**Kick-off: 20 t rail transfer cart**

Plants that build heavy machines keep asking us for a self-propelled flat cart. It must carry crane-loaded work from one bay to the next on straight track. Their maintenance crews will run and repair it. We plan 60 a year at a works cost of about €15,000.

**Load**
- 20 t payload, its centre within 100 mm of the deck's middle; 24 t, centred, at the proof test. Either rests on at least 1 m².
- The deck sags no more than 5 mm at proof load.

**Running**
- 20 m/min, loaded, with slopes up to 0.5 % at settled joints. Ten trips of 60 m an hour.
- It stops within 0.5 m from full speed, also when the supply fails, and then holds. A dead cart can be towed.

**Track and supply, given**
- Standard gauge, 1,435 mm. The two rails carry 36 V AC from a 6.8 kVA transformer, planned for a 2.2 kW drive. People walk across the rails.

**Size**
- Deck at least 4.2 x 1.9 m, no more than 700 mm above the rail head.
- At most 5.5 x 2.5 m overall, for the bay doors.
- Empty mass at most 6.5 t, so that the smallest bay crane can lift it.

**Use and service**
- One operator walks alongside with a radio control. There is a stop button at each end and a warning that is seen and heard both ways.
- Electrical faults must be reachable with a load on the deck.
- A wheel with its bearings must come out without cutting or realigning anything.
- Indoors, 0 to 40 °C, with mill scale and grinding dust.

**Our shop**

We are steel fabricators with a machine shop and a jobbing foundry nearby. Our lathe swings 300 mm, and our boring head stops at 150 mm.

The designer's answer:

**What 20 t means at each wheel**

I allow 5.9 t for the empty cart. At proof load, four wheels share (24 + 5.9) x 9.81 = 293 kN, so each carries 73 kN. A 20 t load set 100 mm off both ways gives the same. For side thrust from skewed running I take a tenth, 7.3 kN.

With 1 % rolling resistance and the 0.5 % slope, the loaded cart needs 25.9 x 9.81 x 0.015 = 3.8 kN. Breaking away at 1.8 % on that slope takes 5.8 kN.

**A frame that is stiff within 6.5 t**

The simplest frame is a thick slab. At the smallest deck size, 100 mm of steel weighs 6.3 t before it has wheels or a drive, and still sags 6.6 mm over a 3.6 m wheelbase. It fails on both counts.

Two box girders under a 12 mm deck do better. Each is 501 mm deep, with two 12 mm webs, a 290 x 20 top flange and a 290 x 15 bottom flange. Half the proof load on 1 m, plus the frame's own weight, bends a girder with about 100 kN m. That gives 34 MPa and 0.7 mm of sag. Seven cross beams at 455 mm pitch join the girders. Even if half the proof load, 118 kN, comes on one of them, it sees only about 10 MPa. Ribs hold the deck plate between them.

**Lowering the deck around the wheels**

Bearing blocks under a straight girder would leave about 400 mm for its depth at the 700 mm limit. That is strong enough, but the deck would stand at the limit and bolts alone would take every shunt. Instead I notch the girders at their ends. A bent 15 mm corner plate lines each notch, and each wheel runs between two cast bearing boxes that seat upward and sideways in it. The deck comes down to 600 mm. Above the notch 246 mm of web is left, and 186 mm at the windows for the bolts' nuts, which lie outboard of the axle. Where the brush holes cut the inner web, half a wheel's load shears it at 16 MPa.

All eight boxes come from one pattern, because the box is symmetrical about its diagonal. The cost aim decides that.

**Wheels that carry current**

The rails are the two poles, so a plain wheel would short them through the shafts and frame. Each 350 mm wheel therefore sits on a glass-filled nylon sleeve between nylon washers. Under the sleeve the pressure is 73 kN / (90 x 95) = 8.5 MPa. Keys inside and outside the sleeve pass the torque; 2,000 N m on one wheel presses the nylon at about 80 MPa along the 55 mm straight sides of the inner keys, whose fatigue is to be worked out.

Two 80 A brushes bear on the back of every wheel. If one wheel loses touch with its rail, the other wheel's pair still carries the estimated 130 A of rated load.

**One motor for two wheels**

One driven wheel would have grip enough, but it would push 750 mm off centre and grind the flanges. Two motors would need matching. So one motor drives both wheels of one end, through a floating cross shaft with gear couplings.

A standard three-phase motor would need the 36 V stepped up and inverted. A DC motor runs from a rectifier, and separate excitation keeps an empty cart from running away. At 2.2 kW and 1,500 rpm it gives 14 N m. Three helical stages make 80.9 to 1, so the wheels turn at 18.5 rpm, or 20.4 m/min. With about 14 % lost, the axle gets 980 N m. Running needs 3.8 kN x 0.175 m = 670 N m, and breaking away needs 1,020 N m against the 2,000 N m that the controller allows briefly.

If one wheel takes all 2,000 N m, the 48 mm coupling seat sees about 100 MPa with its keyseat taken off, which quenched and tempered 42CrMo4 carries. The reducer rides on the near wheel's shaft. A 310 mm arm with a rubber bush holds it against turning: 2,000 / 0.31 = 6.5 kN, and about 0.7 kN more from the overhanging weight of motor and reducer, on a 10 kN bush. Together with that weight itself, this bends the shaft's 50 mm shoulder at about 140 MPa; fatigue there needs a sum. Our own case keeps the motor level with the axle and its lowest rim 50 mm above the rail head.

A spring-applied 16 N m brake sits on the motor. It gives 16 x 80.9 / 0.175 = 7.4 kN at the rails. Its hand release can be locked open for towing.

A rope would not hold back a towed cart whose brake is open, so each end has an eye for a rigid bar. Breaking away takes 5.8 kN. I allow 0.9 kN for the drag of the gears, their loss at the rated load, and 0.3 kN for the motor: 7 kN in all. The eye is 20 mm plate with a hole for a 24 mm pin, and the 12 mm in front of the hole see 7,000 / (2 x 12 x 20) = 15 MPa of shear. It is welded to the end plate in line with a deck rib, which takes the pull. That is 210 mm off the middle, clear of the lamp, and puts only 7 x 0.21 / 3.6 = 0.4 kN on the flanges.

**Cables and controls under a loaded deck**

A hatch in the deck would be blocked by the load. The controls therefore hang in a drawer under one end, on slides with 500 mm of travel for a 495 mm drawer. The cables hang in loops behind it and end in keyed plugs. Three steel tubes run through the cross beams. Both AC links share one of them, so that their fields cancel in the steel. Motor leads and signal leads have the other two.

A stop button hangs under the deck's edge at each corner. All four are wired in series to one plug of the drawer.

A filtered fan cools the drawer. I estimate 300 W and 11 K of rise.

**What sixty a year asks of the shapes**

Sixty carts do not pay for press tools. Nearly the whole frame is flat laser-cut S235, welded; only the corner plates are bent. Fascias and drawer hangers are rolled channel.

Boxes, covers and reducer housings are sand-cast with draft, then milled or turned. The 400 mm wheel does not fit the lathe, so it is cast, milled and ground. The 170 mm bearing seats are beyond the boring head and are ground too. Shafts are turned on centres. Gears are hobbed, case-hardened and ground.

Motor, brake, couplings, rolling bearings, slides, radio set and switchgear are bought.

**Assembly and wheel changes**

Girders are welded first, then joined by the cross beams, and the deck follows. Only then are the sixteen tongues that locate the boxes milled, all from one zero, so welding distortion does not reach the wheels. After painting, complete wheelsets are lifted in from below, each held by four M20 bolts. The cross shaft, motor, collectors and drawer follow.

For a wheel change the track supply is locked off, the wheels at the other end are chocked, because only the drive end has a brake, and the cart is jacked up and set on stands. With a jack under the wheelset, the brush block's two screws and the four bolts come out, and the wheelset is lowered. On the drive end the cross shaft comes out first; at the near wheel, the motor and the arm's pin as well. The tongues locate the new wheelset.

**Check against the brief**

- Payload and proof load: calculated at 34 MPa in the girders, against 235 MPa yield, and 16 MPa of shear in the webs over the wheels; the notched ends are to be calculated, then tested at 24 t.
- Sag: met, about 1 mm of 5 with cross beams and deck plate.
- Speed, slope and drive rating: met, 20.4 m/min for 20, at 2.2 kW. Motor heating at ten trips an hour is to be tested.
- Stopping: 0.24 m of 0.5 on the slope, before brake delay and rotor inertia; to be tested. If the supply fails, the capacitors can hold the brake open through the closed contactor; a relay on the AC side must break the stop chain. The brake holds the slope's 1.3 kN.
- Towing: met. The brake can be locked open, and each end has an eye for a rigid bar, since the towed cart has no brake; 7 kN puts 15 MPa on it.
- Supply: the controller's limit should keep the line to 175 A, or 6.3 kVA; to be tested.
- Gauge: met, with 11 mm of flange play.
- Deck: met, 4.8 x 2.2 m (least 4.2 x 1.9), 600 mm above the rail (most 700).
- Overall size: met, 4.9 m over the warning lamps and 2.2 m wide, within 5.5 x 2.5.
- Mass: met, with 4.4 t of frame and 0.8 t of other parts against 6.5 t; to be weighed.
- Radio and warnings: met; a lamp with sounder is on each end.
- People crossing the rails: warned, but nothing stops the cart on contact; the buyer must say whether it needs a bumper switch.
- Stop buttons: met in number, one at each corner, beside the cart. They sit 0.41 m above the floor and must go higher, as ISO 13850 advises 0.6 m. The panel's own button sits 1.1 m in from either side, in the cart's path, and with a button on one side only the operator would rely on the radio from the opposite side.
- Service under load: met for all that is in the drawer; motor, brake and brushes must be reached through the 0.33 m under the end plates (access still to be tried), with the track supply locked off so that the brushes are dead and the cart cannot start, and with the wheels chocked, since it can roll on a slope once the brake is open.
- Wheel change: met, by bolts and tongues.
- Dust and 40 °C: seals and filters are there; to be tested.
- Cost: still to be costed against €15,000. One box pattern, flat plates and standard bought parts serve it.

Trade-offs and open points:
- Lamps, tow eyes and panel controls stand proud of the ends, so track stops must meet the wheels; the buyer has yet to confirm this.
- The corner plates' legs reach down on both sides of the rail, to only 8 mm above the level of its head; the floor's height there must be asked.
- A start can put 175 A through two 80 A brushes for a few seconds if one wheel loses touch; their maker must allow it.
- The reducer's output bearings have a static safety of about 1.9 at peak torque.
- There is no position feedback; the operator stops by eye.
- If a wheel lifts on uneven rails, two others carry 147 kN each; the frame's twist at settled joints must be worked out, then tested.

design.py (build123d, millimetres) builds the pieces and their assembly, and ends with product, the parts list, where each made piece names the folder of its shop programs. Its other words: bodies: what moves as one, the first standing still; joins: how the copies of a body hold; joints: a tree, each at 0 in the pose drawn; after: joints that move first; holds_by: the pair that keeps a setting, or hand, or load; stops: copies that meet at the end of a range; couples: gears, screws, belts and cables; rolls: how it runs on the floor; cables: drawn only; order: each copy with the way it comes from, and how far; show: about six seconds of the product at work; along: threaded on before the wire is fixed; carries: the load of its use; yearly: how many are made in a year; spec: the ratings, loads, sizes and flows of such a product; drives: what moves each axis; tools: tool points with their payload; fills: oil, gas, sand, potting or vacuum in a vessel, not drawn; tolerances: datums, sizes and fits that matter, by piece. Part 1 of 4:

FILE: design.py
"""Electric rail transfer cart for 20 t, fed with 36 V through its rails."""

from math import acos, atan2, cos, degrees, hypot, pi, radians, sin, tan

from build123d import *


# Deck, fascias and end plates. Heights are from the floor, on which the wheel flanges stand.
LENGTH, WIDTH, HEIGHT = 4800, 2200, 625
DECK_T, DECK_LIP, END_T = 12, 5, 10
UNDER = HEIGHT - DECK_T
SIDE = WIDTH / 2 - DECK_LIP
END = LENGTH / 2 - DECK_LIP - END_T  # inner face of an end plate
FASCIA_H, FASCIA_W, FASCIA_T = 140, 60, 8  # rolled channel GB/T 706 14b; its tapered flanges are drawn parallel
FLANGE_ROOM = (10, 14)  # the ribs leave this for a flange, which is 6.9 at its toe and 12.1 at the web (UPN 140: 7.6 and 11.8)
FASCIA_Z = UNDER - FASCIA_H
SKIRT_Z, SKIRT_Y = 328, 910
NOTCH_Z, NOTCH_TOP, NOTCH_FOOT, NOTCH_R = 417, 440, 560, 120
ALARM_Z, ALARM_Y = 535, {-1: -25, 1: 125}
PANEL_HOLE = 22.5  # IEC 60947-5-1 mounting hole for 22 mm devices

# Wheels and track
AXLE_X, AXLE_Z, TRACK = 1800, 200, 750
GAUGE, GAUGE_PLAY = 1435, 11  # standard gauge, between the rail heads
TREAD_D, WHEEL_W, FLANGE_ROOT_R, FLANGE_LEAN = 350, 120, 5, 2
FLANGE_D = 2 * AXLE_Z
FLANGE_FACE = (GAUGE - GAUGE_PLAY) / 2 - TRACK
RIM_D, HUB_D, HUB_W, WHEEL_WEB, WHEEL_DRAFT, WHEEL_EDGE, HUB_LEAD = 284, 170, 96, 36, 3, 3, 1.5
WHEEL_HOLES, WHEEL_HOLE_D, WHEEL_HOLE_R, WHEEL_HOLE_TURN = 6, 25, 114, 30
SLEEVE_D, SEAT_D, SLEEVE_PRESS = 120, 90, 0.09  # the wheel's load squeezes the glass-filled nylon by 0.03
SLEEVE_L = HUB_W - 1  # short of the hub, so that the washers bear on the wheel alone
WASHER_D, WASHER_T = 160, 4
SEAT_END = HUB_W / 2 + WASHER_T
JOURNAL_D, ROLLER_D, ROLLER_W = 80, 170, 58  # spherical roller bearing 22316
JOURNAL_PRESS, BALL_PRESS, RING_PLAY, SEAL_PRESS = 0.02, 0.01, 0.02, 0.2  # m6, k5, H7, and the oversize of a rubber-cased seal
HUB_PRESS = {18: 0.025, 28: 0.04, 32: 0.04, 48: 0.05, 72: 0.06, 25: 0.02, 30: 0.02, 65: 0.03}  # by the bore: hubs, then the reducer's roller bearings (m6)
SPACER_BORE, SPACER_PRESS, SPACER_SHORT, SPACER_ROOT_R = 82, 0.05, 2, 1  # each spacer is shrunk on a seat of its own, which ends short of the bearing
ROLLER_SEAT = ROLLER_D + RING_PLAY  # the ring floats 0.4 between the shoulder and the cover's spigot
CLIP_D, CLIP_T, GROOVE_W, SHAFT_END = 76.5, 2.5, 2.65, 147  # circlip DIN 471 80 x 2.5
LAND_D, HOLLOW_BORE, COUPLING_BORE, CROSS_D = 70, 50, 48, 55
HOLLOW_PLAY = 0.08  # the output gear's grip on the hollow shaft takes up half of it
SHOULDER_R = 4  # at the root of the drive shaft's overhang, which the reducer and its arm bend

# Parallel keys DIN 6885 A: width, height, length, depth in the shaft
WHEEL_KEY, AXLE_KEY, COUPLING_KEY = (25, 14, 80, 9), (14, 9, 160, 5.5), (14, 9, 63, 5.5)
OUTPUT_KEY, THIRD_KEY, SECOND_KEY = (20, 12, 50, 7.5), (10, 8, 32, 5), (8, 7, 20, 4)
INPUT_KEY, MOTOR_KEY, BRAKE_KEY = (6, 6, 22, 3.5), (8, 7, 40, 4), (6, 6, 14, 3.5)
KEY_TOP, KEY_SIDE = 0.3, 0.04

# Corner bearing boxes
BOX_IN, BOX_W, BOX_D, BOX_FACE = 67, 78, 224, 125
FOOT_T, FOOT_END, FOOT_HEEL, BOX_BOLT = 35, 160, 55, 130
FOOT_STOCK, BOX_DRAFT, SEAT_CUT_R, SEAT_CUT_END = 3, 1.2, 10, 102
BOX_BOSS_D, BOX_BOSS_H, BOX_WALL, BOX_LIP_D = 146, 8, 14, 104
TONGUE_W, TONGUE_H, TONGUE_PLAY = 40, 5, 0.6
PAD_W, TONGUE_RISE = 50, 7  # all sixteen tongues are milled on the welded frame from one zero, which levels and squares the wheels
BOX_SEAL, COVER_SEAL = (100, 120, 12), (LAND_D, 90, 10)  # lip seals DIN 3760: shaft, bore, width
BOX_SEAL_Z = -2
COVER_D, COVER_T, COVER_BOSS_D, COVER_H, COVER_ROOM_D, COVER_ROOM = 220, 16, 168, 22, 146, 9
COVER_SPIGOT, COVER_SCREWS, COVER_CIRCLE, COVER_SINK, GASKET_T = 6.1, 6, 196, 10.5, 0.5
COVER_SEAL_Z, OPEN_COVER_H, COVER_STEP_D, COVER_STEP_H = 12, 23, 115, 2
NIPPLE_Z = BOX_WALL + ROLLER_W / 2
NIPPLE_R = (BOX_FACE + FOOT_HEEL) * cos(pi / 4)
BEARING_Z = BOX_IN + BOX_WALL
DRAFT, ROOT_R = 1.5, 3  # of all iron castings

# Girders
GIRDER_W, GIRDER_Z, TOP_T, FLANGE_T, WEB_T, RIB_T = 290, 112, 20, 15, 12, 10
WEB_OFF = BOX_IN + BOX_W / 2  # each web stands over a row of bearing boxes
WEB_FACE, INNER_FACE = TRACK + WEB_OFF + WEB_T / 2, TRACK - WEB_OFF - WEB_T / 2
GIRDER_OUT, GIRDER_IN = TRACK + GIRDER_W / 2, TRACK - GIRDER_W / 2
WEB_TOP, WEB_FOOT = UNDER - TOP_T, GIRDER_Z + FLANGE_T
TOP_PAD_T, SIDE_PAD_T, CORNER_R, LEG_Z = 12, 25, 40, 33
CORNER_Z = AXLE_Z + BOX_FACE - TONGUE_H + TOP_PAD_T
CORNER_TOP = CORNER_Z + FLANGE_T
LEG_OFF = BOX_FACE - TONGUE_H + SIDE_PAD_T
LEG_X = AXLE_X - LEG_OFF - FLANGE_T
WHEEL_SLOT, WHEEL_SLOT_R, WHEEL_NOTCH, WINDOW_W, WINDOW_H = 170, 15, 55, 85, 60
GUSSET_X, SMALL_GUSSET_X = 1465, (1750, 2075)
LIFT_D, LIFT_Y, LIFT_Z = 40, 995, 430
TOW_L, TOW_T, TOW_D, TOW_HOLE_X, TOW_Z = 55, 20, 26, 30, 530  # an eye at each end, for a rigid bar with a 24 pin
LEG_GUSSET_TOP, LEG_GUSSET_FOOT, LEG_GUSSET_OFF, WEB_RIB_Z = 170, 120, 134, 190
SNIPE, RIB_SNIPE = 25, 8  # corners cut off to clear the long welds
WIRE_HOLE_D, WIRE_HOLE_X, WIRE_HOLE_Z = 25, 2250, 520

# Cross beams, deck grid and conduits
BEAM_PITCH, BEAM_W, BEAM_WEB, BEAM_T = 455, 160, 50, 20  # narrow boxes leave room for the torch, and let the frame twist
BEAMS = [k * BEAM_PITCH for k in range(-3, 4)]
DIAPHRAGMS = [-GUSSET_X, *BEAMS[1:-1], GUSSET_X]
BEAM_FACE, BEAM_FOOT, BEAM_TOP = BEAMS[-1] + BEAM_WEB + WEB_T / 2, GIRDER_Z + BEAM_T, UNDER - BEAM_T
GRID_Y, GRID_T, LAP_PLAY = 210, 12, 0.6
CONDUIT_D, CONDUIT_T, CONDUIT_END, CONDUIT_Z, CONDUIT_PLAY = 48, 3, 1470, 450, 1.5
LEAD_Y = 460
CONDUITS = [-LEAD_Y, 0, LEAD_Y]  # motor, rail links, signals

# Cables: 35 mm2, sheathed cores of 0.75 or 1.5 mm2 and the antenna's coaxial lead, single wires of 1.5 mm2, and braids of 16 mm2
POWER_D, SIGNAL_D, WIRE_D, BRAID_D, BUNDLE_D = 12, 6, 3, 6, 32
# What lies in a conduit: how far each cable is toward the middle of the cart, how far up, and its diameter
FEED_BUNDLE = [(-7, 0, POWER_D), (7, 0, POWER_D)]  # both poles of the AC share one tube, so that their fields cancel in its steel
MOTOR_BUNDLE = [(6.5, 6.5, POWER_D), (6.5, -6.5, POWER_D), (-6.5, 5, SIGNAL_D), (-6.5, -5, SIGNAL_D)]  # armature, field, thermal switch
SIGNAL_BUNDLE = [(0, z, SIGNAL_D) for z in (12, 4, -4, -12)]  # link of the two far stop buttons, brake, drive end alarm, antenna
FEED_CLIP_Y, BRAKE_CLIP_Y, STOP_CLIP_Y, ANTENNA_CLIP_Y, LINK_X = 380, 120, 580, 550, 1580
STOP_LINK_X, STOP_RETURN_X, CABLE_OFF = 2275, 2230, (SIGNAL_D + 1) / 2  # where the stop buttons' cables cross the cart, and half the pitch of two side by side
LOOP_X, BIGHT_X, BIGHT_PITCH = 1770, 2130, 18  # where the cables turn down to the drawer's plugs, and where they turn back toward them

# Reducer. Its z runs from the joint of case and lid toward the near wheel.
JOINT_Y = -420
HELIX, PRESSURE_ANGLE, SHIFT, BACKLASH = 10, 20, 0.3, 0.06  # backlash in modules
STAGES = [(1.5, 16, 71), (2, 15, 66), (3, 14, 58)]  # normal module, pinion teeth, wheel teeth
CENTRES = [m * (a + b) / 2 / cos(radians(HELIX)) for m, a, b in STAGES]
TRAIN_DIP, INPUT_RISE = 10, 35
THIRD = (-CENTRES[2] * cos(radians(TRAIN_DIP)), -CENTRES[2] * sin(radians(TRAIN_DIP)))
SECOND = (THIRD[0] - CENTRES[1] * cos(radians(TRAIN_DIP)), THIRD[1] - CENTRES[1] * sin(radians(TRAIN_DIP)))
INPUT = (SECOND[0] - CENTRES[0] * cos(radians(INPUT_RISE)), SECOND[1] + CENTRES[0] * sin(radians(INPUT_RISE)))
OUTPUT = (0, 0)
CASE_SHAPE = [(*OUTPUT, 103), (*INPUT, 90), (-228, -83, 20)]
CASE_WALL, CASE_RIM, CASE_RIM_T, LID_RIM_T, BOLT_LINE, CASE_SCREWS = 8, 22, 14, 12, 12.5, 12
CASE_FLOOR, CASE_BACK, CASE_PAD = -40, -48, -74
NOSE_X, NOSE_H, STUB_H, LID_FLOOR, LID_H, LID_BOSS_H, LID_SEAT, NOSE_SEAT = -248, 22, 56, 93, 105, 113, 78, 4
LID_RIB_W, NOSE_RIB_L, NOSE_RIB_H, CORNER_RIB_END, CORNER_RIB_H = 14, 78, 46, (-226, -80), 111
# At 2000 N m the worse bearing of each shaft carries 1.3, 6.4, 17.9 and 27.4 kN, against static ratings of 6.5, 27, 48 and 51.
# The roller bearings stand with their inner rings' ribs toward each other, so that each takes the teeth's thrust, 4 kN at most, one way.
B6204, NJ205, NJ306, NJ1013 = (20, 47, 14), (25, 52, 15), (30, 72, 19), (65, 100, 18)
END_PLAY, RELIEF, RELIEF_H = 0.3, 8, 3
OUTPUT_SEAL, INPUT_SEAL = (65, 90, 10), (20, 35, 7)
LID_SEAL_Z, CASE_SEAL_Z, INPUT_SEAL_Z = 102, -73, -68
GEAR_Z = [(-32, -8), (33, 69), (-30, 25)]  # faces of the three wheels
GEAR_BORES = [28, 32, 72]
PINION_Z = [(CASE_FLOOR, NOSE_SEAT), (30, 70), (-33, 28)]
HOLLOW_Z, INPUT_END, INPUT_TIP_D = (-90, 120), -122, 18
PLUGS = [(-50, -74), (72, -26), (-95, 62)]  # drain, level, and filler with the breather
BELL_D, BELL_PAD_D, BELL_END, BELL_BASE, BELL_SEAT_Z, BELL_WALL, BELL_MOUTH = 184, 140, -200, 15, 13, 12, 172
BELL_SPIGOT_D, BELL_SPIGOT_H, BELL_SPIGOT_PLAY, BELL_CIRCLE, BELL_HOLE, BELL_RIM_T = 60, 4, 0.05, 96, 40, 16
ARM_L, ARM_T, ARM_CIRCLE, ARM_HOLE, BUSH = 310, 15, 120, 92, (16, 40, 54)
ARM_Y, ARM_EYE_D = JOINT_Y - CASE_PAD + ARM_T / 2, BUSH[1] - 0.08
# The arm's eye may lie 6 off its welded ears, along the cart in their slots and across it by moving shims from one side to the other
ARM_SHIM_D, ARM_SHIM_T, ARM_SHIMS = 40, 2, 3
ARM_FLOAT = ARM_SHIMS * ARM_SHIM_T
EAR_OUT = BUSH[2] / 2 + ARM_FLOAT + WEB_T

# Couplings. The cross shaft floats, so its own two halves are rigid
COUPLING_L, COUPLING_GAP, COUPLING_D, COUPLING_T, COUPLING_CIRCLE, COUPLING_BOLTS = 70, 3, 150, 14, 128, 6
# A pilot centres each flange joint, and its fitted bolts DIN 609 carry the torque in reamed holes: 82 MPa of shear if one wheel takes all 2000 N m.
PILOT_D, PILOT_H, PILOT_PLAY, FITTED_D, FITTED_L, FITTED_SHANK = 100, 2.5, 0.04, 9, 40, 25.5
COUPLING_Y = (JOINT_Y - HOLLOW_Z[0] + COUPLING_L + COUPLING_GAP, 330)
CROSS_L = COUPLING_Y[1] - COUPLING_Y[0] - 2 * COUPLING_GAP
RIGID_HUB_D, JAW_D, JAW_L, JAW_GAP = 80, 55, 30, 18

# Motor and brake. IEC 60072 flange FF215 with a 28 x 60 shaft.
MOTOR_FLANGE_D, MOTOR_CIRCLE, MOTOR_SPIGOT, MOTOR_SHAFT_D, MOTOR_SHAFT_L = 250, 215, 180, 28, 60
MOTOR_D, MOTOR_L, MOTOR_FLANGE_T, BAND_Z = 170, 310, 12, (-298, -232)
BAND_CAP_D, BAND_CAP_H, BAND_CAP_ANGLE = 32, 6, 145
MOTOR_STUDS, MOTOR_POST, TERMINAL_H, TERMINAL_STUD = (-190, -150), 97, 10, 14  # of the armature
MOTOR_GLANDS, GLAND_H = (-110, -70), 8  # leads of the field and of the thermal switch in its winding
BRAKE_D, BRAKE_L, BRAKE_CIRCLE, DISC_T, PRESSURE_T, AIR_GAP, BRAKE_SPRINGS = 127, 50, 112, 9, 8, 0.3, 6
RELEASE_ANGLE, RELEASE_L, RELEASE_EYE_D = 45, 105, 30  # the brake's hand release points up and toward the cart's end
RELEASE_T, RELEASE_HEEL, RELEASE_PLAY, RELEASE_LOCK = 6, 12, 1, 40

# Current collectors. The two brushes on the back of each wheel bear the whole line current when the other wheel of that rail loses touch
BRUSH_Z, BRUSH_PITCH, BRUSH_D, BRUSH_L, BRUSH_HOLE = 381, 60, 25, 40, 48
BRUSH_X = (BRUSH_PITCH / 2, -BRUSH_PITCH / 2)  # toward the middle of the cart, then toward its end
STRAP_W, STRAP_T = 24, 3
BRUSH_TIP = TRACK - WHEEL_W / 2 - INNER_FACE
BLOCK_L, BLOCK_W, BLOCK_T, BLOCK_R, BLOCK_SCREWS = 156, 52, 20, 8, 132
BLOCK_CHAMFER = 4  # round the seating face: it clears the weld between web and corner plate
HOLDER_D, HOLDER_BACK, HOLDER_FLOOR, HOLDER_MOUTH, HOLDER_SQUARE = 34, -35, -25, 44, 8.6
BRAID_HEAD_D, BRAID_HEAD_H, BRAID_NECK, BRAID_STUD = 16, 6, 8, 28  # the terminal at the end of a brush's braid
BRAID_L = 45  # it lies slack inside the spring and lets the brush follow 10 of wear; drawn straight
BRUSH_SPRING_D, BRUSH_SPRING_WIRE, BRUSH_SPRING_FREE = 22, 1.6, 60
BRUSH_SPRING_L = BRUSH_TIP - BRUSH_L - HOLDER_FLOOR
LUG_T, LUG_L, LUG_BARREL, LUG_SLANT, SPRING_WASHER_T = 2.5, 42, 12.5, 30, 0.5

# Control drawer. Its origin is the middle of the panel's lower edge.
DRAWER_X, DRAWER_Z, DRAWER_L, DRAWER_W, DRAWER_H, SHEET_T = 2390, 190, 495, 500, 220, 2
PANEL_T = 4  # stands a blow on its buttons
DRAWER_TRAVEL, SLIDE_L, SLIDE_W, SLIDE_H, SLIDE_Z = 500, 500, 19, 45, 22  # open, the whole drawer stands clear of the end plate
SLIDE_STAGE = DRAWER_TRAVEL / 2
SLIDE_SCREWS, RAIL_SCREWS = (-40, -250, -460), (-90, -240, -390)
# Each shim is picked from 0.5 to 4 thick to suit the welded hanger. Washers of 1 under its screw's head make the pack up to 4 or 4.5,
# so the screw always has 5.5 or 5 of the slide's 6 of thread, and its tip stays inside the wall
SHIM_W, SHIM_T, SHIM_PACK = 30, 2, 4
PACK_WASHERS = SHIM_PACK - SHIM_T
CHANNEL_W, CHANNEL_H, CHANNEL_T = 50, 37, 4.5
HANGER_Y, HANGER_L = DRAWER_W / 2 + SLIDE_W + SHIM_T, 495
HANGER_Z = DRAWER_Z + SLIDE_Z - CHANNEL_W / 2
HANGER_PLATE = (CHANNEL_W, 120, RIB_T)  # spreads the pull of a post over the deck
LID_LIP, LID_PLAY, LID_SCREW_INSET, LID_HOLE_D, RIM_NUT_D, RIM_NUT_L = 28, 0.3, 16, 5.8, 7.1, 8  # the screws draw the lid down on pressed-in standoffs
LEDGE_W, FOAM_INSET, FOAM_W, FOAM_T, FOAM_SQUEEZE = 24, 2, 8, 6, 2  # the drawer's rim and the lid's seal on it
GRIP_X, GRIP_W, GRIP_H = -60, 200, 22  # the finger lip under the drawer's floor
CONTROL_PITCH, CONTROL_Z, PENDANT_Z, METER_D, METER_BEZEL_D = 85, 100, 155, 52, 58
CONTROLS = [(k * CONTROL_PITCH, CONTROL_Z) for k in range(-2, 3)] + [(0, PENDANT_Z)]
SWITCH, METER, STOP, SELECTOR, KEY, PENDANT = range(len(CONTROLS))
SOCKET_Z, SOCKET_HOLE, SOCKET_BACK, SOCKET_FLANGE, SOCKET_COLLAR, PLUG_BODY_L = 165, 20.5, 16, 4, 12, 55  # in the rear panel
FEED_SOCKETS, MOTOR_SOCKETS, CONTROL_SOCKETS = (-225, 225), (-180, -140, -100, -60), (180, 140, 100, 60, 20)
POWER_SOCKETS, SIGNAL_SOCKETS = FEED_SOCKETS + MOTOR_SOCKETS[:2], MOTOR_SOCKETS[2:] + CONTROL_SOCKETS
# All noses have a wide key and a narrow one, whose angle is the circuit's own. Only the two AC feeds and the two alarms can change places, and that does no harm.
NOSE_D, NOSE_KEYS = 13, (3, 2)
CIRCUITS = {  # sockets, angle of the narrow key, cable
    "Feed": (FEED_SOCKETS, 60, POWER_D),
    "Armature A1": (MOTOR_SOCKETS[:1], 90, POWER_D),
    "Armature A2": (MOTOR_SOCKETS[1:2], 120, POWER_D),
    "Field": (MOTOR_SOCKETS[2:3], 150, SIGNAL_D),
    "Thermal switch": (MOTOR_SOCKETS[3:], 180, SIGNAL_D),
    "Corner stop": (CONTROL_SOCKETS[:1], 210, SIGNAL_D),
    "Brake": (CONTROL_SOCKETS[1:2], 240, SIGNAL_D),
    "Alarm": (CONTROL_SOCKETS[2::2], 270, SIGNAL_D),
    "Antenna": (CONTROL_SOCKETS[3:4], 300, SIGNAL_D),
}
FAN_W, FAN_T, FAN_PITCH, FAN_TAP, VENT_D, FILTER_W, FILTER_T = 120, 38, 105, 12, 114, 126, 10
VENT_Y, VENT_Z = (150, -150), 80  # the fan's inlet, then the outlet
CHASSIS_L, CHASSIS_W, CHASSIS_T = 442, 446, 10
CHASSIS_TOP = SHEET_T + CHASSIS_T
CHASSIS_SCREWS = [(x, y) for x in (-460, -35) for y in (-190, 120)]
STOP_X, STOP_Y, STOP_Z, BRACKET_W, BRACKET_T = 2250, 1065, 410, 70, 6  # a stop button at each corner, its head level with the fascia's face
# The antenna hangs from the far fascia, at a corner of the cart and inside its outline: a quarter wave at 433 MHz
ANTENNA_X, ANTENNA_IN, ANTENNA_L, ANTENNA_M, ANTENNA_PITCH, ANTENNA_BACK = -2160, 30, 165, 12, 1.5, 20

# Switchgear on the chassis: places, body, and screws and terminals about each place
GEAR_FOOT, POST_H = 4, 12
BANK_AT, CAN_PITCH, CAN_POST, CAN_TAP = (-245, -60), 82, 16, 11
SINK, SINK_BASE, SINK_FINS, FIN_T = (150, 100, 60), 10, 13, 2.5
SWITCHGEAR = {
    "Fuse": ([(-160, -115)], (36, 100, 28), [(0, -60), (0, 60)], [(0, -35), (0, 35)]),
    "Rectifier": ([(-350, VENT_Y[0])], (80, 67, 92), [(x, y) for x in (-55, 55) for y in (-58, 58)], [(-25, -20), (-25, 20), (25, 20), (25, -20)]),  # ~, ~, +, -
    "Main contactor": ([(-150, 50)], (52, 64, 90), [(0, -42), (0, 42)], [(0, 17), (0, -17)]),
    "Precharge breaker": ([(-105, 50)], (20, 44, 30), [(0, -29), (0, 29)], []),
    "Precharge resistor": ([(-62, 50)], (28, 66, 24), [(0, -40), (0, 40)], []),
    "Precharge relay": ([(-105, -36)], (32, 32, 36), [(0, -24), (0, 24)], []),
    "Bleed resistor": ([(-62, -36)], (18, 30, 16), [(0, -22), (0, 22)], []),
    "Capacitor": ([(BANK_AT[0], BANK_AT[1] + k * CAN_PITCH) for k in (-1, 0, 1)], (77, 77, 130), [(-48, 0), (48, 0)], [(CAN_POST, 0), (-CAN_POST, 0)]),  # +, -
    "Controller": ([(-400, -120)], (130, 170, 66), [(x, y) for x in (-50, 50) for y in (-95, 95)], [(40, -62), (40, 19), (-20, -60), (-20, -20)]),  # +, -, armature
    "Control fuse": ([(-230, 110)], (44, 22, 26), [(-29, 0), (29, 0)], []),
    "Converter": ([(-210, 180)], (74, 74, 42), [(-47, 0), (47, 0)], []),
    "Receiver": ([(-90, 178)], (60, 80, 42), [(-40, 0), (40, 0)], []),
}
BUS_W, BUS_T, BUS_STUDS = 20, 3, (CAN_PITCH / 2, -CAN_PITCH - 40)
BOARD_AT, BOARD_L, BOARD_W, BOARD_T, STANDOFF_H, HEADER_H = (-390, 34), 150, 90, 1.6, 10, 12
BOARD_HOLES = [(x, y) for x in (-69, 0, 69) for y in (-39, 39)]
BOARD_PLUGS = {"J6": (-48, 34), "J5": (-20, 34), "J4": (13, 34), "J7": (42, 34), "J1": (64, 14), "J10": (15, 17), "J11": (12, 0), "J12": (60, -18),
               "J9": (-43, -34), "J3": (-14, -34), "J2": (13, -34), "J8": (42, -34)}

CLEARANCE = {3: 3.4, 4: 4.5, 5: 5.5, 6: 6.6, 8: 9, 10: 11, 12: 13.5, 16: 17.5, 20: 22}
ON_BASE = (Align.CENTER, Align.CENTER, Align.MIN)
HANGING = (Align.CENTER, Align.CENTER, Align.MAX)
X, Y, Z = Vector(1, 0, 0), Vector(0, 1, 0), Vector(0, 0, 1)
HUNG = Plane(origin=(0, -UNDER, 0))  # upright plates have their origin under the deck
HUNG_OUTSIDE = Plane(origin=(-WEB_FACE, -UNDER, 0))  # and gussets theirs on the outer web


# ---------------------------------------------------------------- sketches and features

def broken(corners):
    """Corners (x, y), (x, y, radius) or (x, y, -chamfer), with each chamfer worked out."""
    points = []
    for k, corner in enumerate(corners):
        if len(corner) == 3 and corner[2] < 0:
            for other in (corners[k - 1], corners[(k + 1) % len(corners)]):
                share = -corner[2] / hypot(other[0] - corner[0], other[1] - corner[1])
                points.append((corner[0] + (other[0] - corner[0]) * share, corner[1] + (other[1] - corner[1]) * share))
        else:
            points.append(corner)
    return points


def outline(corners, plane=Plane.XY):
    points = broken(corners)
    with BuildSketch(plane) as sketch:
        Polygon(*[p[:2] for p in points], align=None)
        for x, y, radius in (p for p in points if len(p) == 3):
            fillet(sketch.vertices().sort_by_distance((x, y, 0))[0], radius)
    return sketch.sketch


def section(corners):
    """Half section (radius, z) of a round piece."""
    return outline(corners, Plane.XZ)


def both_sides(half):
    return half + [(-c[0], *c[1:]) for c in reversed(half)]


def belt(circles, grow=0, z=0):
    """Outline drawn tight round circles (x, y, radius), which are listed anticlockwise."""
    circles = [(x, y, r + grow) for x, y, r in circles]
    pairs = list(zip(circles, circles[1:] + circles[:1]))
    normals = [atan2(b[1] - a[1], b[0] - a[0]) - acos((a[2] - b[2]) / hypot(b[0] - a[0], b[1] - a[1])) for a, b in pairs]
    on = lambda c, angle: (c[0] + c[2] * cos(angle), c[1] + c[2] * sin(angle))
    with BuildSketch(Plane.XY.offset(z)) as sketch:
        with BuildLine():
            for k, (a, b) in enumerate(pairs):
                sweep_angle = (normals[k] - normals[k - 1]) % (2 * pi)
                ThreePointArc(on(a, normals[k - 1]), on(a, normals[k - 1] + sweep_angle / 2), on(a, normals[k]))
                Line(on(a, normals[k]), on(b, normals[k]))
        make_face()
    return sketch.sketch


def ring_of(circle, count, start=0, about=(0, 0)):
    angles = [radians(start + 360 * k / count) for k in range(count)]
    return [(about[0] + circle / 2 * cos(a), about[1] + circle / 2 * sin(a)) for a in angles]


def rounds(places, d, z0, z1):
    """Cylinders along z, to add or take away."""
    with BuildPart() as part:
        with Locations(*[(x, y, min(z0, z1)) for x, y in places]):
            Cylinder(d / 2, abs(z1 - z0), align=ON_BASE)
    return part.part


def boss(place, d, root, tip):
    """A cast boss, d across at its tip, with draft."""
    foot = d / 2 + abs(tip - root) * tan(radians(DRAFT))
    with BuildPart() as part:
        with Locations((*place, min(root, tip))):
            Cone(*((foot, d / 2) if tip > root else (d / 2, foot)), abs(tip - root), align=ON_BASE)
    return part.part


def rib(start, end, root, tip):
    """A cast rib between two places, with draft."""
    return extrude(belt([(*start, LID_RIB_W / 2), (*end, LID_RIB_W / 2)], z=root), tip - root, taper=DRAFT, mode=Mode.PRIVATE)


def roots(shape, *levels):
    """The edges where walls and bosses stand on the flat faces at those z."""
    flats = [f for f in shape.faces().filter_by(Plane.XY) if any(abs(f.center().Z - z) < 0.01 for z in levels)]
    return [edge for face in flats for wire in face.inner_wires() for edge in wire.edges()]


def tapped(places, d, face, way, depth, drilled):
    """Blind tapped holes that enter the face at that z and run the given way."""
    core = d - {8: 1.2, 10: 1.5, 12: 1.8}[d]
    hole = [(0, 0), (d / 2, 0), (d / 2, depth), (core / 2, depth), (core / 2, drilled), (0, drilled + core / 2 * tan(radians(20)))]
    one = revolve(section([(r, face + way * z) for r, z in hole]), Axis.Z, mode=Mode.PRIVATE)
    with BuildPart() as part:
        with Locations(*places):
            add(one)
    return part.part


def stepped(start, steps, lead=1.0, fillets=()):
    """Outside of a shaft, from z = start through steps (diameter, end), with a lead-in on each step and a fillet on the shoulders at those z."""
    points, below, z = [], 0, start
    for d, end in steps:
        edge, root = min(lead, abs(d - below) / 4), [SHOULDER_R] * (z in fillets)
        points += [(below / 2, z, *root), (d / 2, z, -edge)] if d > below else [(below / 2, z, -edge), (d / 2, z, *root)]
        below, z = d, end
    return points + [(below / 2, z, -lead), (0, z)]


def collar(bore, d, z0, z1, lead=0.5):
    return [(bore / 2, z0, -lead), (d / 2, z0, -lead), (d / 2, z1, -lead), (bore / 2, z1, -lead)]


def pressed(bore):
    return bore + HUB_PRESS[bore]


def key_floor(key, d):
    return d / 2 - key[3]


def key_roof(key, d):
    return key_floor(key, d) + key[1] + KEY_TOP


def key_pocket(key, d, z, turn=0):
    with BuildPart() as part:
        with BuildSketch(Plane((0, 0, z), x_dir=Z, z_dir=X.rotate(Axis.Z, turn)).offset(key_floor(key, d))):
            SlotOverall(key[2], key[0])
        extrude(amount=key[1])
    return part.part


def keyway(key, d, z0, z1, count=1):
    with BuildPart() as part:
        with Locations((0, 0, z0)), PolarLocations(0, count):
            Box(key_roof(key, d), key[0] + KEY_SIDE, z1 - z0, align=(Align.MIN, Align.CENTER, Align.MIN))
    return part.part


def pitch_radius(module, teeth):
    return module * teeth / 2 / cos(radians(HELIX))


def tip_radius(module, teeth, shift):
    return pitch_radius(module, teeth) + module * (1 + shift)


def helical_teeth(module, teeth, shift, hand, z0, z1, level):
    """Involute teeth from z0 to z1; at z = level one tooth points along x."""
    pitch, tip = pitch_radius(module, teeth), tip_radius(module, teeth, shift)
    root, angle = tip - 2.25 * module, atan2(tan(radians(PRESSURE_ANGLE)), cos(radians(HELIX)))
    base, twist = pitch * cos(angle), hand * tan(radians(HELIX)) / pitch
    thick = module * (pi / 2 + 2 * shift * tan(radians(PRESSURE_ANGLE)) - BACKLASH) / cos(radians(HELIX))
    involute = lambda a: tan(a) - a
    half = lambda r: thick / 2 / pitch + involute(angle) - involute(acos(min(base / r, 1)))
    polar = lambda r, a: (r * cos(a), r * sin(a))
    radii = [root + (tip - root) * k / 6 for k in range(7)]
    with BuildLine() as tooth:
        Spline(*[polar(r, -half(r)) for r in radii])
        ThreePointArc(polar(tip, -half(tip)), polar(tip, 0), polar(tip, half(tip)))
        Spline(*[polar(r, half(r)) for r in reversed(radii)])
        ThreePointArc(polar(root, half(root)), polar(root, pi / teeth), polar(root, 2 * pi / teeth - half(root)))
    turns = [degrees(2 * pi * k / teeth + twist * (z0 - level)) for k in range(teeth)]
    face = Face(Wire([edge.rotate(Axis.Z, turn).translate((0, 0, z0)) for turn in turns for edge in tooth.edges()]))
    return Solid.extrude_linear_with_rotation(face, (0, 0, z0), (0, 0, z1 - z0), degrees(twist * (z1 - z0)))


def plate(corners, thickness, plane=Plane.XY, holes=()):
    """A flat plate about z = 0, with holes (x, y, diameter)."""
    with BuildPart() as part:
        extrude(outline(corners, plane), thickness / 2, both=True)
        for x, y, d in holes:
            with Locations(plane.from_local_coords((x, y))):
                Hole(d / 2)
    return part.part


def oblong(length, width, radius=None):
    return [(x * length / 2, y * width / 2, *([radius] if radius else [])) for x, y in ((1, -1), (1, 1), (-1, 1), (-1, -1))]


def turned(corners):
    with BuildPart() as part:
        revolve(section(corners), Axis.Z)
    return part.part


def channel(width, height, wall, length):
    """Rolled channel along x, its back on z = 0."""
    with BuildPart() as part:
        half = [(width / 2, 0), (width / 2, height), (width / 2 - wall, height), (width / 2 - wall, wall)]
        extrude(outline(both_sides(half), Plane.YZ), length / 2, both=True)
    return part.part


# ---------------------------------------------------------------- welded frame

def make_deck():
    return plate(oblong(LENGTH, WIDTH, DECK_LIP), DECK_T)


def make_fascia():
    with BuildPart() as part:
        add(channel(FASCIA_H, FASCIA_W, FASCIA_T, 2 * END))
        with Locations(Plane((ANTENNA_X, -FASCIA_H / 2, ANTENNA_IN), z_dir=-Y)):  # for the antenna; on the near side it lies under the deck
            Hole(ANTENNA_M / 2, FASCIA_T)
    return part.part


def end_plate(alarm_y):
    half = [(NOTCH_TOP, NOTCH_Z, NOTCH_R), (NOTCH_FOOT, SKIRT_Z, NOTCH_R), (SKIRT_Y, SKIRT_Z, NOTCH_R / 3), (SIDE, FASCIA_Z), (SIDE, UNDER)]
    return plate(both_sides(half), END_T, HUNG, [(alarm_y, ALARM_Z, PANEL_HOLE)])


def make_drive_end_plate():
    return end_plate(ALARM_Y[-1])


def make_control_end_plate():
    return end_plate(ALARM_Y[1])


def make_top_flange():
    return plate(oblong(2 * END, GIRDER_W), TOP_T)


def make_bottom_flange():
    notch = LEG_X - WHEEL_NOTCH
    half = [(LEG_X, -GIRDER_W / 2), (LEG_X, -BOX_IN), (notch, -BOX_IN, WHEEL_SLOT_R), (notch, BOX_IN, WHEEL_SLOT_R), (LEG_X, BOX_IN), (LEG_X, GIRDER_W / 2)]
    return plate(both_sides(half), FLANGE_T)


def girder_web(holes):
    near, far, top = AXLE_X + BOX_BOLT - WINDOW_W / 2, AXLE_X + BOX_BOLT + WINDOW_W / 2, CORNER_TOP + WINDOW_H
    half = [(LEG_X, WEB_FOOT), (LEG_X, CORNER_TOP, CORNER_R + FLANGE_T), (near, CORNER_TOP), (near, top, 6), (far, top, 6),
            (far, CORNER_TOP), (END, CORNER_TOP), (END, WEB_TOP)]
    return plate(both_sides(half), WEB_T, HUNG, [(way * WIRE_HOLE_X, WIRE_HOLE_Z, WIRE_HOLE_D) for way in (-1, 1)] + holes)


def make_outer_web():
    return girder_web([])


COLLECTOR_SCREWS = [(end * AXLE_X + way * BLOCK_SCREWS / 2, BRUSH_Z) for end in (-1, 1) for way in (-1, 1)]


def make_inner_web():
    return girder_web([(end * AXLE_X + x, BRUSH_Z, BRUSH_HOLE) for end in (-1, 1) for x in BRUSH_X] + [(x, z, 8) for x, z in COLLECTOR_SCREWS])


def diaphragm(foot):
    half = WEB_OFF - WEB_T / 2  # the snipes also vent the box
    return plate(both_sides([(half, foot, -SNIPE), (half, WEB_TOP, -SNIPE)]), WEB_T, HUNG)


def make_diaphragm():
    return diaphragm(WEB_FOOT)


def make_end_diaphragm():
    return diaphragm(CORNER_TOP)


def make_corner_plate():
    """Origin over the axle, on the underside. The wheel runs in the slot, which parts the leg in two."""
    reach, back, foot = END - AXLE_X, -LEG_OFF - FLANGE_T, LEG_Z - CORNER_Z
    bent = [(reach, 0), (reach, FLANGE_T), (back, FLANGE_T, CORNER_R + FLANGE_T), (back, foot), (-LEG_OFF, foot), (-LEG_OFF, 0, CORNER_R)]
    with BuildPart() as part:
        extrude(outline(bent, Plane.XZ), GIRDER_W / 2, both=True)
        slot = [(WHEEL_SLOT, -BOX_IN, WHEEL_SLOT_R), (WHEEL_SLOT, BOX_IN, WHEEL_SLOT_R), (back - 1, BOX_IN), (back - 1, -BOX_IN)]
        extrude(outline(slot), -foot, both=True, mode=Mode.SUBTRACT)
        for way in (-1, 1):
            with Locations((BOX_BOLT, way * WEB_OFF, 0), Location((back, way * WEB_OFF, AXLE_Z - BOX_BOLT - CORNER_Z), (0, 90, 0))):
                Cylinder(CLEARANCE[20] / 2, 4 * FLANGE_T, mode=Mode.SUBTRACT)
    return part.part


PAD_X = (BOX_BOLT - FOOT_END, BOX_BOLT + FOOT_HEEL)
PAD_L, PAD_LEAD = PAD_X[1] - PAD_X[0], 1


def pad(thickness):
    """A flat bar with the tongue on which a bearing box seats. Origin: the bolt hole, on the seating face."""
    with BuildPart() as part:
        with Locations((sum(PAD_X) / 2, 0, 0)):
            Box(PAD_L, TONGUE_W - TONGUE_PLAY, TONGUE_RISE, align=HANGING)
        chamfer(part.faces().sort_by(Axis.Z)[-1].edges(), PAD_LEAD)
        with Locations((sum(PAD_X) / 2, 0, -TONGUE_RISE)):
            Box(PAD_L, PAD_W, thickness - TONGUE_RISE, align=HANGING)
        Hole(CLEARANCE[20] / 2)
    return part.part


def make_top_pad():
    return pad(TOP_PAD_T)


def make_side_pad():
    return pad(SIDE_PAD_T)


FASCIA_TOE, FASCIA_BACK = SIDE - FASCIA_W - 1, SIDE - FASCIA_T
RIB_HEAD = [(FASCIA_TOE, FASCIA_Z + FLANGE_ROOM[0]), (FASCIA_BACK, FASCIA_Z + FLANGE_ROOM[1], -RIB_SNIPE), (FASCIA_BACK, UNDER - FLANGE_ROOM[1], -RIB_SNIPE),
            (FASCIA_TOE, UNDER - FLANGE_ROOM[0]), (FASCIA_TOE, UNDER), (GIRDER_OUT, UNDER), (GIRDER_OUT, WEB_TOP), (WEB_FACE, WEB_TOP, -RIB_SNIPE)]


def make_large_gusset():
    tip = FASCIA_Z - 1
    corners = [(WEB_FACE, WEB_FOOT, -RIB_SNIPE), (GIRDER_OUT, WEB_FOOT), (FASCIA_BACK, tip - 6), (FASCIA_BACK, tip), (FASCIA_TOE, tip), *RIB_HEAD]
    return plate(corners, RIB_T, HUNG_OUTSIDE, [(LIFT_Y, LIFT_Z, LIFT_D)])


def make_small_gusset():
    return plate([(WEB_FACE, CORNER_TOP, -RIB_SNIPE), (GIRDER_OUT - 2, CORNER_TOP), (FASCIA_TOE, FASCIA_Z), *RIB_HEAD], RIB_T, HUNG_OUTSIDE)


def make_outrigger():
    return plate([(WEB_FACE, FASCIA_Z), (FASCIA_TOE, FASCIA_Z), *RIB_HEAD], RIB_T, HUNG_OUTSIDE)


def make_leg_gusset():
    foot = LEG_Z + 4 - GIRDER_Z
    return plate([(0, 0), (0, foot), (LEG_GUSSET_FOOT, foot), (LEG_GUSSET_TOP, 0)], RIB_T)


WEB_RIB_L, WEB_RIB_W = LEG_X - GUSSET_X - RIB_T / 2, GIRDER_OUT - WEB_FACE


def make_web_rib():
    return plate(oblong(WEB_RIB_L, WEB_RIB_W), RIB_T)


def make_cross_flange():
    return plate(oblong(BEAM_W, 2 * GIRDER_IN), BEAM_T)


def make_cross_web():
    half = [(INNER_FACE, BEAM_FOOT, -SNIPE), (INNER_FACE, BEAM_TOP, -SNIPE)]
    holes = [(y, CONDUIT_Z + CONDUIT_PLAY / 2, CONDUIT_D + CONDUIT_PLAY) for y in CONDUITS]  # each conduit lies on the bottom of its hole
    return plate(both_sides(half), WEB_T, HUNG, holes)


def make_deck_rib():
    web, flange = BEAM_PITCH / 2 - BEAM_WEB - WEB_T / 2, (BEAM_PITCH - BEAM_W) / 2
    return plate(both_sides([(web, FASCIA_Z), (web, BEAM_TOP), (flange, BEAM_TOP), (flange, UNDER)]), GRID_T, HUNG)


def half_lap(at, edge, way):
    mid, half = FASCIA_Z + FASCIA_H / 2, (GRID_T + LAP_PLAY) / 2
    return [(at - way * half, edge), (at - way * half, mid), (at + way * half, mid), (at + way * half, edge)]


def make_long_rib():
    flange = BEAMS[-1] + BEAM_W / 2
    corners = [(BEAM_FACE, FASCIA_Z), *(p for x in SMALL_GUSSET_X for p in half_lap(x, FASCIA_Z, 1)), (END, FASCIA_Z), (END, UNDER),
               (flange, UNDER), (flange, BEAM_TOP), (BEAM_FACE, BEAM_TOP)]
    return plate(corners, GRID_T, Plane(origin=(-BEAM_FACE, -UNDER, 0)))


def make_cross_rib():
    half = [(INNER_FACE, FASCIA_Z), (INNER_FACE, WEB_TOP, -RIB_SNIPE), (GIRDER_IN - 1, WEB_TOP), (GIRDER_IN - 1, UNDER), *half_lap(GRID_Y, UNDER, -1)]
    return plate(both_sides(half), GRID_T, HUNG)


def make_conduit():
    with BuildPart() as part:
        Cylinder(CONDUIT_D / 2, 2 * CONDUIT_END)
        Hole(CONDUIT_D / 2 - CONDUIT_T)
    return part.part


def make_torque_ear():
    """The arm's reaction is upright, across the slot."""
    root, tip = AXLE_X - ARM_L - BEAM_FACE, -30 - ARM_FLOAT
    with BuildPart() as part:
        add(plate([(root, -50), (root, 60), (tip, 30, 25), (tip, -30, 25)], WEB_T))
        with BuildSketch():
            SlotCenterToCenter(2 * ARM_FLOAT, CLEARANCE[16])
        extrude(amount=WEB_T, both=True, mode=Mode.SUBTRACT)
    return part.part


def make_stop_bracket():
    half = [(BRACKET_W / 2, -30, 10), (BRACKET_W / 2, FASCIA_Z - STOP_Z)]  # hangs under the fascia
    return plate(both_sides(half), BRACKET_T, holes=[(0, 0, PANEL_HOLE)])


def make_tow_eye():
    """It stands on the end plate in line with a long rib, which takes the pull."""
    return plate([(0, -50), (TOW_L, -25, 20), (TOW_L, 25, 20), (0, 50)], TOW_T, holes=[(TOW_HOLE_X, 0, TOW_D)])


POST_L, RAIL_L = UNDER - HANGER_PLATE[2] - HANGER_Z, HANGER_L - 2 * CHANNEL_W
POST_X = (END - CHANNEL_W / 2, END - HANGER_L + CHANNEL_W / 2)
RAIL_HOLES = [x + HANGER_L / 2 for x in RAIL_SCREWS]


def make_hanger_plate():
    return plate(oblong(*HANGER_PLATE[:2]), HANGER_PLATE[2])


def make_hanger_post():
    return channel(CHANNEL_W, CHANNEL_H, CHANNEL_T, POST_L)


def make_hanger_rail():
    with BuildPart() as part:
        add(channel(CHANNEL_W, CHANNEL_H, CHANNEL_T, RAIL_L))
        with Locations(*[(x, 0, 0) for x in RAIL_HOLES]):
            Hole(CLEARANCE[5] / 2)
    return part.part


# ---------------------------------------------------------------- wheelsets; z runs outward from the middle of the wheel

def wheel_dish(side, stock=0):
    """The cast hollow between hub and rim, from the hub to the rim."""
    lean = tan(radians(WHEEL_DRAFT))
    hub, rim, web = HUB_W / 2 + stock, WHEEL_W / 2 + stock, WHEEL_WEB / 2
    return [(HUB_D / 2 - stock * lean, side * hub), (HUB_D / 2 + (HUB_W / 2 - web) * lean, side * web, 10),
            (RIM_D / 2 - (WHEEL_W / 2 - web) * lean, side * web, 10), (RIM_D / 2 + stock * lean, side * rim)]


WHEEL_RIM = [(TREAD_D / 2, WHEEL_W / 2, -WHEEL_EDGE), (TREAD_D / 2, FLANGE_FACE, FLANGE_ROOT_R),
             (FLANGE_D / 2 - WHEEL_EDGE, FLANGE_FACE - FLANGE_LEAN), (FLANGE_D / 2, FLANGE_FACE - FLANGE_LEAN - WHEEL_EDGE), (FLANGE_D / 2, -WHEEL_W / 2, -WHEEL_EDGE)]


def make_wheel():
    with BuildPart() as part:
        revolve(section([(SLEEVE_D / 2, HUB_W / 2, -HUB_LEAD), *wheel_dish(1), *WHEEL_RIM, *reversed(wheel_dish(-1)), (SLEEVE_D / 2, -HUB_W / 2, -HUB_LEAD)]), Axis.Z)
        with PolarLocations(WHEEL_HOLE_R, WHEEL_HOLES, WHEEL_HOLE_TURN):
            Hole(WHEEL_HOLE_D / 2)
        add(keyway(WHEEL_KEY, SLEEVE_KEY_D, -HUB_W / 2, HUB_W / 2, len(SLEEVE_KEYS)), mode=Mode.SUBTRACT)
    return part.part


SLEEVE_KEY_D = SLEEVE_D + 2  # the outer keys sit 1 higher than usual, to leave nylon under them
# Keys (key, diameter, z, turn). Two inside the sleeve and two outside share a wheel's torque: 14 MPa on the nylon at the rated load, 29 at a start.
SEAT_KEYS = [(WHEEL_KEY, SEAT_D, 0, turn) for turn in (0, 180)]
SLEEVE_KEYS = [(WHEEL_KEY, SLEEVE_KEY_D, 0, turn) for turn in (90, 270)]
SLEEVE_SECTION = collar(SEAT_D, SLEEVE_D + SLEEVE_PRESS, -SLEEVE_L / 2, SLEEVE_L / 2, 1)
WASHER_SECTION = collar(SEAT_D + 0.4, WASHER_D, 0, WASHER_T)
SPACER_SECTION = [(SPACER_BORE / 2, 0, -1), (70, 0, -0.5), (70, 5, -0.5), (BOX_SEAL[0] / 2, 5, SPACER_ROOT_R),
                  (BOX_SEAL[0] / 2, BEARING_Z - SEAT_END, -1.5), (SPACER_BORE / 2, BEARING_Z - SEAT_END, -1)]


def make_insulating_sleeve():
    with BuildPart() as part:
        revolve(section(SLEEVE_SECTION), Axis.Z)
        add(keyway(WHEEL_KEY, SEAT_D, -SLEEVE_L / 2, SLEEVE_L / 2, len(SEAT_KEYS)), mode=Mode.SUBTRACT)
        for key in SLEEVE_KEYS:
            add(key_pocket(*key), mode=Mode.SUBTRACT)
    return part.part


def make_insulating_washer():
    return turned(WASHER_SECTION)


def make_wheel_spacer():
    """The box's seal runs on its hardened and ground land; the shrink fit turns it with the shaft and lets nothing pass under it."""
    return turned(SPACER_SECTION)


JOURNALS = [(JOURNAL_D + JOURNAL_PRESS, SPACER_SHORT - BEARING_Z), (SPACER_BORE + SPACER_PRESS, -SEAT_END), (SEAT_D + SLEEVE_PRESS, SEAT_END),
            (SPACER_BORE + SPACER_PRESS, BEARING_Z - SPACER_SHORT), (JOURNAL_D + JOURNAL_PRESS, SHAFT_END)]
CLIP_GROOVES = [(-BEARING_Z - ROLLER_W - GROOVE_W, -BEARING_Z - ROLLER_W), (BEARING_Z + ROLLER_W, BEARING_Z + ROLLER_W + GROOVE_W)]
REDUCER_Z = -JOINT_Y - TRACK  # the reducer's joint, along the near shaft
DRIVE_END, STUB_END = -COUPLING_Y[0] + COUPLING_GAP - TRACK, COUPLING_Y[1] + COUPLING_GAP - TRACK
DRIVE_SHOULDER = REDUCER_Z + HOLLOW_Z[1]
AXLE_KEY_Z = DRIVE_SHOULDER - 35 - AXLE_KEY[2] / 2  # its keyseat ends well short of the shoulder
# Each shaft: its inner end, its steps (diameter, end) and its keys
IDLE_SHAFT = (-SHAFT_END, JOURNALS, SEAT_KEYS)
STUB_SHAFT = (STUB_END, [(pressed(COUPLING_BORE), STUB_END + COUPLING_L), (CROSS_D, -SHAFT_END - 35), (LAND_D, -SHAFT_END), *JOURNALS],
              [*SEAT_KEYS, (COUPLING_KEY, COUPLING_BORE, STUB_END + COUPLING_L / 2)])

DRIVE_SHAFT = (DRIVE_END, [(pressed(COUPLING_BORE), DRIVE_END + COUPLING_L), (HOLLOW_BORE - HOLLOW_PLAY, DRIVE_SHOULDER), (LAND_D, -SHAFT_END), *JOURNALS],
               [*SEAT_KEYS, (AXLE_KEY, HOLLOW_BORE, AXLE_KEY_Z), (COUPLING_KEY, COUPLING_BORE, DRIVE_END + COUPLING_L / 2)])
CROSS_SHAFT = (-CROSS_L / 2, [(pressed(COUPLING_BORE), COUPLING_L - CROSS_L / 2), (CROSS_D, CROSS_L / 2 - COUPLING_L), (pressed(COUPLING_BORE), CROSS_L / 2)],
               [(COUPLING_KEY, COUPLING_BORE, way * (CROSS_L - COUPLING_L) / 2) for way in (-1, 1)])
CENTRE_D, CENTRE_DEPTH = 6, 3


def shaft(start, steps, keys, grooves=(), fillets=()):
    """A shaft with a centre hole in each end."""
    points = stepped(start, steps, fillets=fillets)
    end = points[-1][1]
    with BuildPart() as part:
        revolve(section([(0, start + CENTRE_DEPTH), (CENTRE_D / 2, start), *points[1:-1], (CENTRE_D / 2, end), (0, end - CENTRE_DEPTH)]), Axis.Z)
        for z0, z1 in grooves:
            revolve(section([(CLIP_D / 2, z0), (JOURNAL_D, z0), (JOURNAL_D, z1), (CLIP_D / 2, z1)]), Axis.Z, mode=Mode.SUBTRACT)
        for key in keys:
            add(key_pocket(*key), mode=Mode.SUBTRACT)
    return part.part


def make_idle_shaft():
    return shaft(*IDLE_SHAFT, CLIP_GROOVES)


def make_stub_shaft():
    return shaft(*STUB_SHAFT, CLIP_GROOVES)


def make_drive_shaft():
    return shaft(*DRIVE_SHAFT, CLIP_GROOVES, [DRIVE_SHOULDER])


def make_cross_shaft():
    return shaft(*CROSS_SHAFT)


def box_casting(stock=0):
    """Alike about its diagonal, so that one box serves both sides of all four wheels. It is parted at half its width."""
    face, seat = BOX_FACE + FOOT_STOCK, BOX_FACE - FOOT_T - FOOT_STOCK
    with BuildPart() as part:
        with BuildSketch(Plane.XY.offset(BOX_W / 2)) as sketch:
            Circle(BOX_D / 2)
            add(outline([(-FOOT_END, seat), (0, seat), (seat, 0), (seat, -FOOT_END), (face, -FOOT_END), (face, FOOT_HEEL - FOOT_STOCK),
                         (FOOT_HEEL - FOOT_STOCK, face), (-FOOT_END, face)]))
            crotch = -(BOX_D ** 2 / 4 - seat ** 2) ** 0.5
            for corner in ((crotch, seat, 0), (seat, crotch, 0)):
                fillet(sketch.vertices().sort_by_distance(corner)[0], 10)
        extrude(sketch.sketch, BOX_W / 2 + stock, taper=BOX_DRAFT)
        extrude(sketch.sketch, -BOX_W / 2, taper=BOX_DRAFT)
        add(boss((0, 0), BOX_BOSS_D, 0, -BOX_BOSS_H))
        fillet(roots(part.part, 0), ROOT_R / 2)
    return part.part


BOX_BORE = [(BOX_LIP_D / 2, -BOX_BOSS_H), (BOX_LIP_D / 2, BOX_SEAL_Z), (BOX_SEAL[1] / 2, BOX_SEAL_Z), (BOX_SEAL[1] / 2, BOX_WALL, -1),
            (ROLLER_SEAT / 2, BOX_WALL), (ROLLER_SEAT / 2, BOX_W - 1), (ROLLER_SEAT / 2 + 1, BOX_W)]
COVER_PLACES = ring_of(COVER_CIRCLE, COVER_SCREWS, 15)
COVER_TAP, COVER_DRILL, NIPPLE_TAP = 20, 26, 12


def make_bearing_box():
    with BuildPart() as part:
        add(box_casting())
        revolve(section([(0, -BOX_BOSS_H), *BOX_BORE, (0, BOX_W)]), Axis.Z, mode=Mode.SUBTRACT)
        add(tapped(COVER_PLACES, 10, BOX_W, -1, COVER_TAP, COVER_DRILL), mode=Mode.SUBTRACT)
        for face, along in ((Y, X), (X, Y)):
            with Locations(Plane(face * BOX_FACE - along * BOX_BOLT + Z * (BOX_W / 2), x_dir=along, z_dir=face)):
                Box(4 * FOOT_END, 2 * BOX_W, 2 * FOOT_STOCK, align=ON_BASE, mode=Mode.SUBTRACT)
                Box(4 * FOOT_END, TONGUE_W, TONGUE_H, align=HANGING, mode=Mode.SUBTRACT)
                Cylinder(CLEARANCE[20] / 2, FOOT_T, align=HANGING, mode=Mode.SUBTRACT)
            with BuildSketch(Plane(face * (BOX_FACE - FOOT_T - SEAT_CUT_R) - along * FOOT_END, x_dir=along, z_dir=Z)):  # the seat of the bolt's head
                SlotCenterToCenter(2 * (FOOT_END - SEAT_CUT_END), 2 * SEAT_CUT_R)
            extrude(amount=BOX_W, mode=Mode.SUBTRACT)
        diagonal = (X + Y).normalized()
        with Locations(Plane(diagonal * NIPPLE_R + Z * NIPPLE_Z, z_dir=diagonal)):  # grease way, M10 x 1
            Cylinder(5, NIPPLE_TAP, align=HANGING, mode=Mode.SUBTRACT)
            Cylinder(4.5, NIPPLE_R - ROLLER_D / 2 + 1, align=HANGING, mode=Mode.SUBTRACT)
    return part.part


COVER_SPIGOT_D = ROLLER_D - 0.1
COVER_HOLLOW = [(COVER_ROOM_D / 2 - 1, COVER_ROOM, 4), (COVER_ROOM_D / 2, -COVER_SPIGOT)]  # as cast


def cover_section(height, middle):
    return [*middle, *COVER_HOLLOW, (COVER_SPIGOT_D / 2, -COVER_SPIGOT, -1), (COVER_SPIGOT_D / 2, 0),
            (COVER_D / 2, 0), (COVER_D / 2, COVER_T, -1.5), (COVER_BOSS_D / 2 + 3, COVER_T), (COVER_BOSS_D / 2, height)]


COVER_TOP = COVER_H + COVER_STEP_H
COVER_SECTION = cover_section(COVER_H, [(0, COVER_TOP), (0, COVER_ROOM)]) + [(COVER_STEP_D / 2 + COVER_STEP_H, COVER_H), (COVER_STEP_D / 2, COVER_TOP)]
OPEN_COVER_SECTION = cover_section(OPEN_COVER_H, [(COVER_SEAL[1] / 2, OPEN_COVER_H, -0.8), (COVER_SEAL[1] / 2, COVER_SEAL_Z),
                                                  (LAND_D / 2 + 7, COVER_SEAL_Z), (LAND_D / 2 + 7, COVER_ROOM)])
COUNTERBORE_D = 17.5


def cover(corners):
    with BuildPart() as part:
        revolve(section(corners), Axis.Z)
        with Locations(*[(x, y, COVER_T) for x, y in COVER_PLACES]):
            CounterBoreHole(CLEARANCE[10] / 2, COUNTERBORE_D / 2, COVER_SINK)
    return part.part


def make_bearing_cover():
    return cover(COVER_SECTION)


def make_open_cover():
    return cover(OPEN_COVER_SECTION)


def make_cover_gasket():
    with BuildPart() as part:
        Cylinder(COVER_D / 2 - 1, GASKET_T)
        Hole(ROLLER_D / 2 + 0.5)
        with Locations(*COVER_PLACES):
            Hole(CLEARANCE[10] / 2)
    return part.part


# ---------------------------------------------------------------- reducer

def along_rim(count, start):
    line = belt(CASE_SHAPE, BOLT_LINE).face().outer_wire()
    return [(round(p.X), round(p.Y)) for p in (line.position_at((start + k) / count) for k in range(count))]


CASE_BOLTS = along_rim(CASE_SCREWS, 0.25)
DOWELS = along_rim(CASE_SCREWS, 0.75)[1::CASE_SCREWS // 2]
SHAFT_SEATS = [(OUTPUT, NJ1013), (THIRD, NJ306), (SECOND, NJ205), (INPUT, B6204)]
LID_BOSSES = [(OUTPUT, 120, LID_SEAT), (THIRD, 122, LID_SEAT), (SECOND, 70, LID_SEAT), (INPUT, 57, NOSE_SEAT)]  # inside
ARM_BOLTS, BELL_BOLTS, MOTOR_BOLTS = ring_of(ARM_CIRCLE, 8, 22.5), ring_of(BELL_CIRCLE, 4), ring_of(MOTOR_CIRCLE, 4, 45)
PAD_TAP, PAD_DRILL, SPOT_D, SPOT_DEPTH, SEAL_LIP = 18, 23, 14, 2, 6
PLUG_D, PLUG_PITCH, PLUG_L, PLUG_SPOT_D = 16, 1.5, 10.5, 25
SCREW_SEAT, PLUG_SEAT = LID_RIM_T - SPOT_DEPTH, LID_H - SPOT_DEPTH
DOWEL_D, DOWEL_L, DOWEL_PRESS, DOWEL_PLAY = 8, 20, 0.02, 0.04
DOWEL_POSITION = 0.05  # the zone of each dowel hole, which is reamed in the set-up of the bearing seats


def seat_diameter(bearing):
    """H7, so that the outer rings slide in by hand and float. The largest lies at the foot of its tolerance."""
    return bearing[1] + (0 if bearing == NJ1013 else RING_PLAY)


def seat_bore(place, bearing, mouth, way, play=0):
    """A bearing seat with its lead-in, and a relief that clears the inner ring."""
    r, width = seat_diameter(bearing) / 2, bearing[2] + play
    corners = [(0, 0), (r + 0.5, 0), (r, 0.5), (r, width), (r - RELIEF / 2, width), (r - RELIEF / 2, width + RELIEF_H), (0, width + RELIEF_H)]
    return Pos(*place) * turned([(a, mouth + way * z) for a, z in corners])


def level_edges(shape, z):
    return [e for e in shape.edges() if abs(e.bounding_box().min.Z - z) < 0.01 and e.bounding_box().size.Z < 0.01]


def case_room(stock=0):
    with BuildPart() as room:
        extrude(belt(CASE_SHAPE, -CASE_WALL + stock * tan(radians(DRAFT)), stock), CASE_FLOOR - stock, taper=DRAFT)
        fillet(level_edges(room.part, CASE_FLOOR), 4)
    return room.part
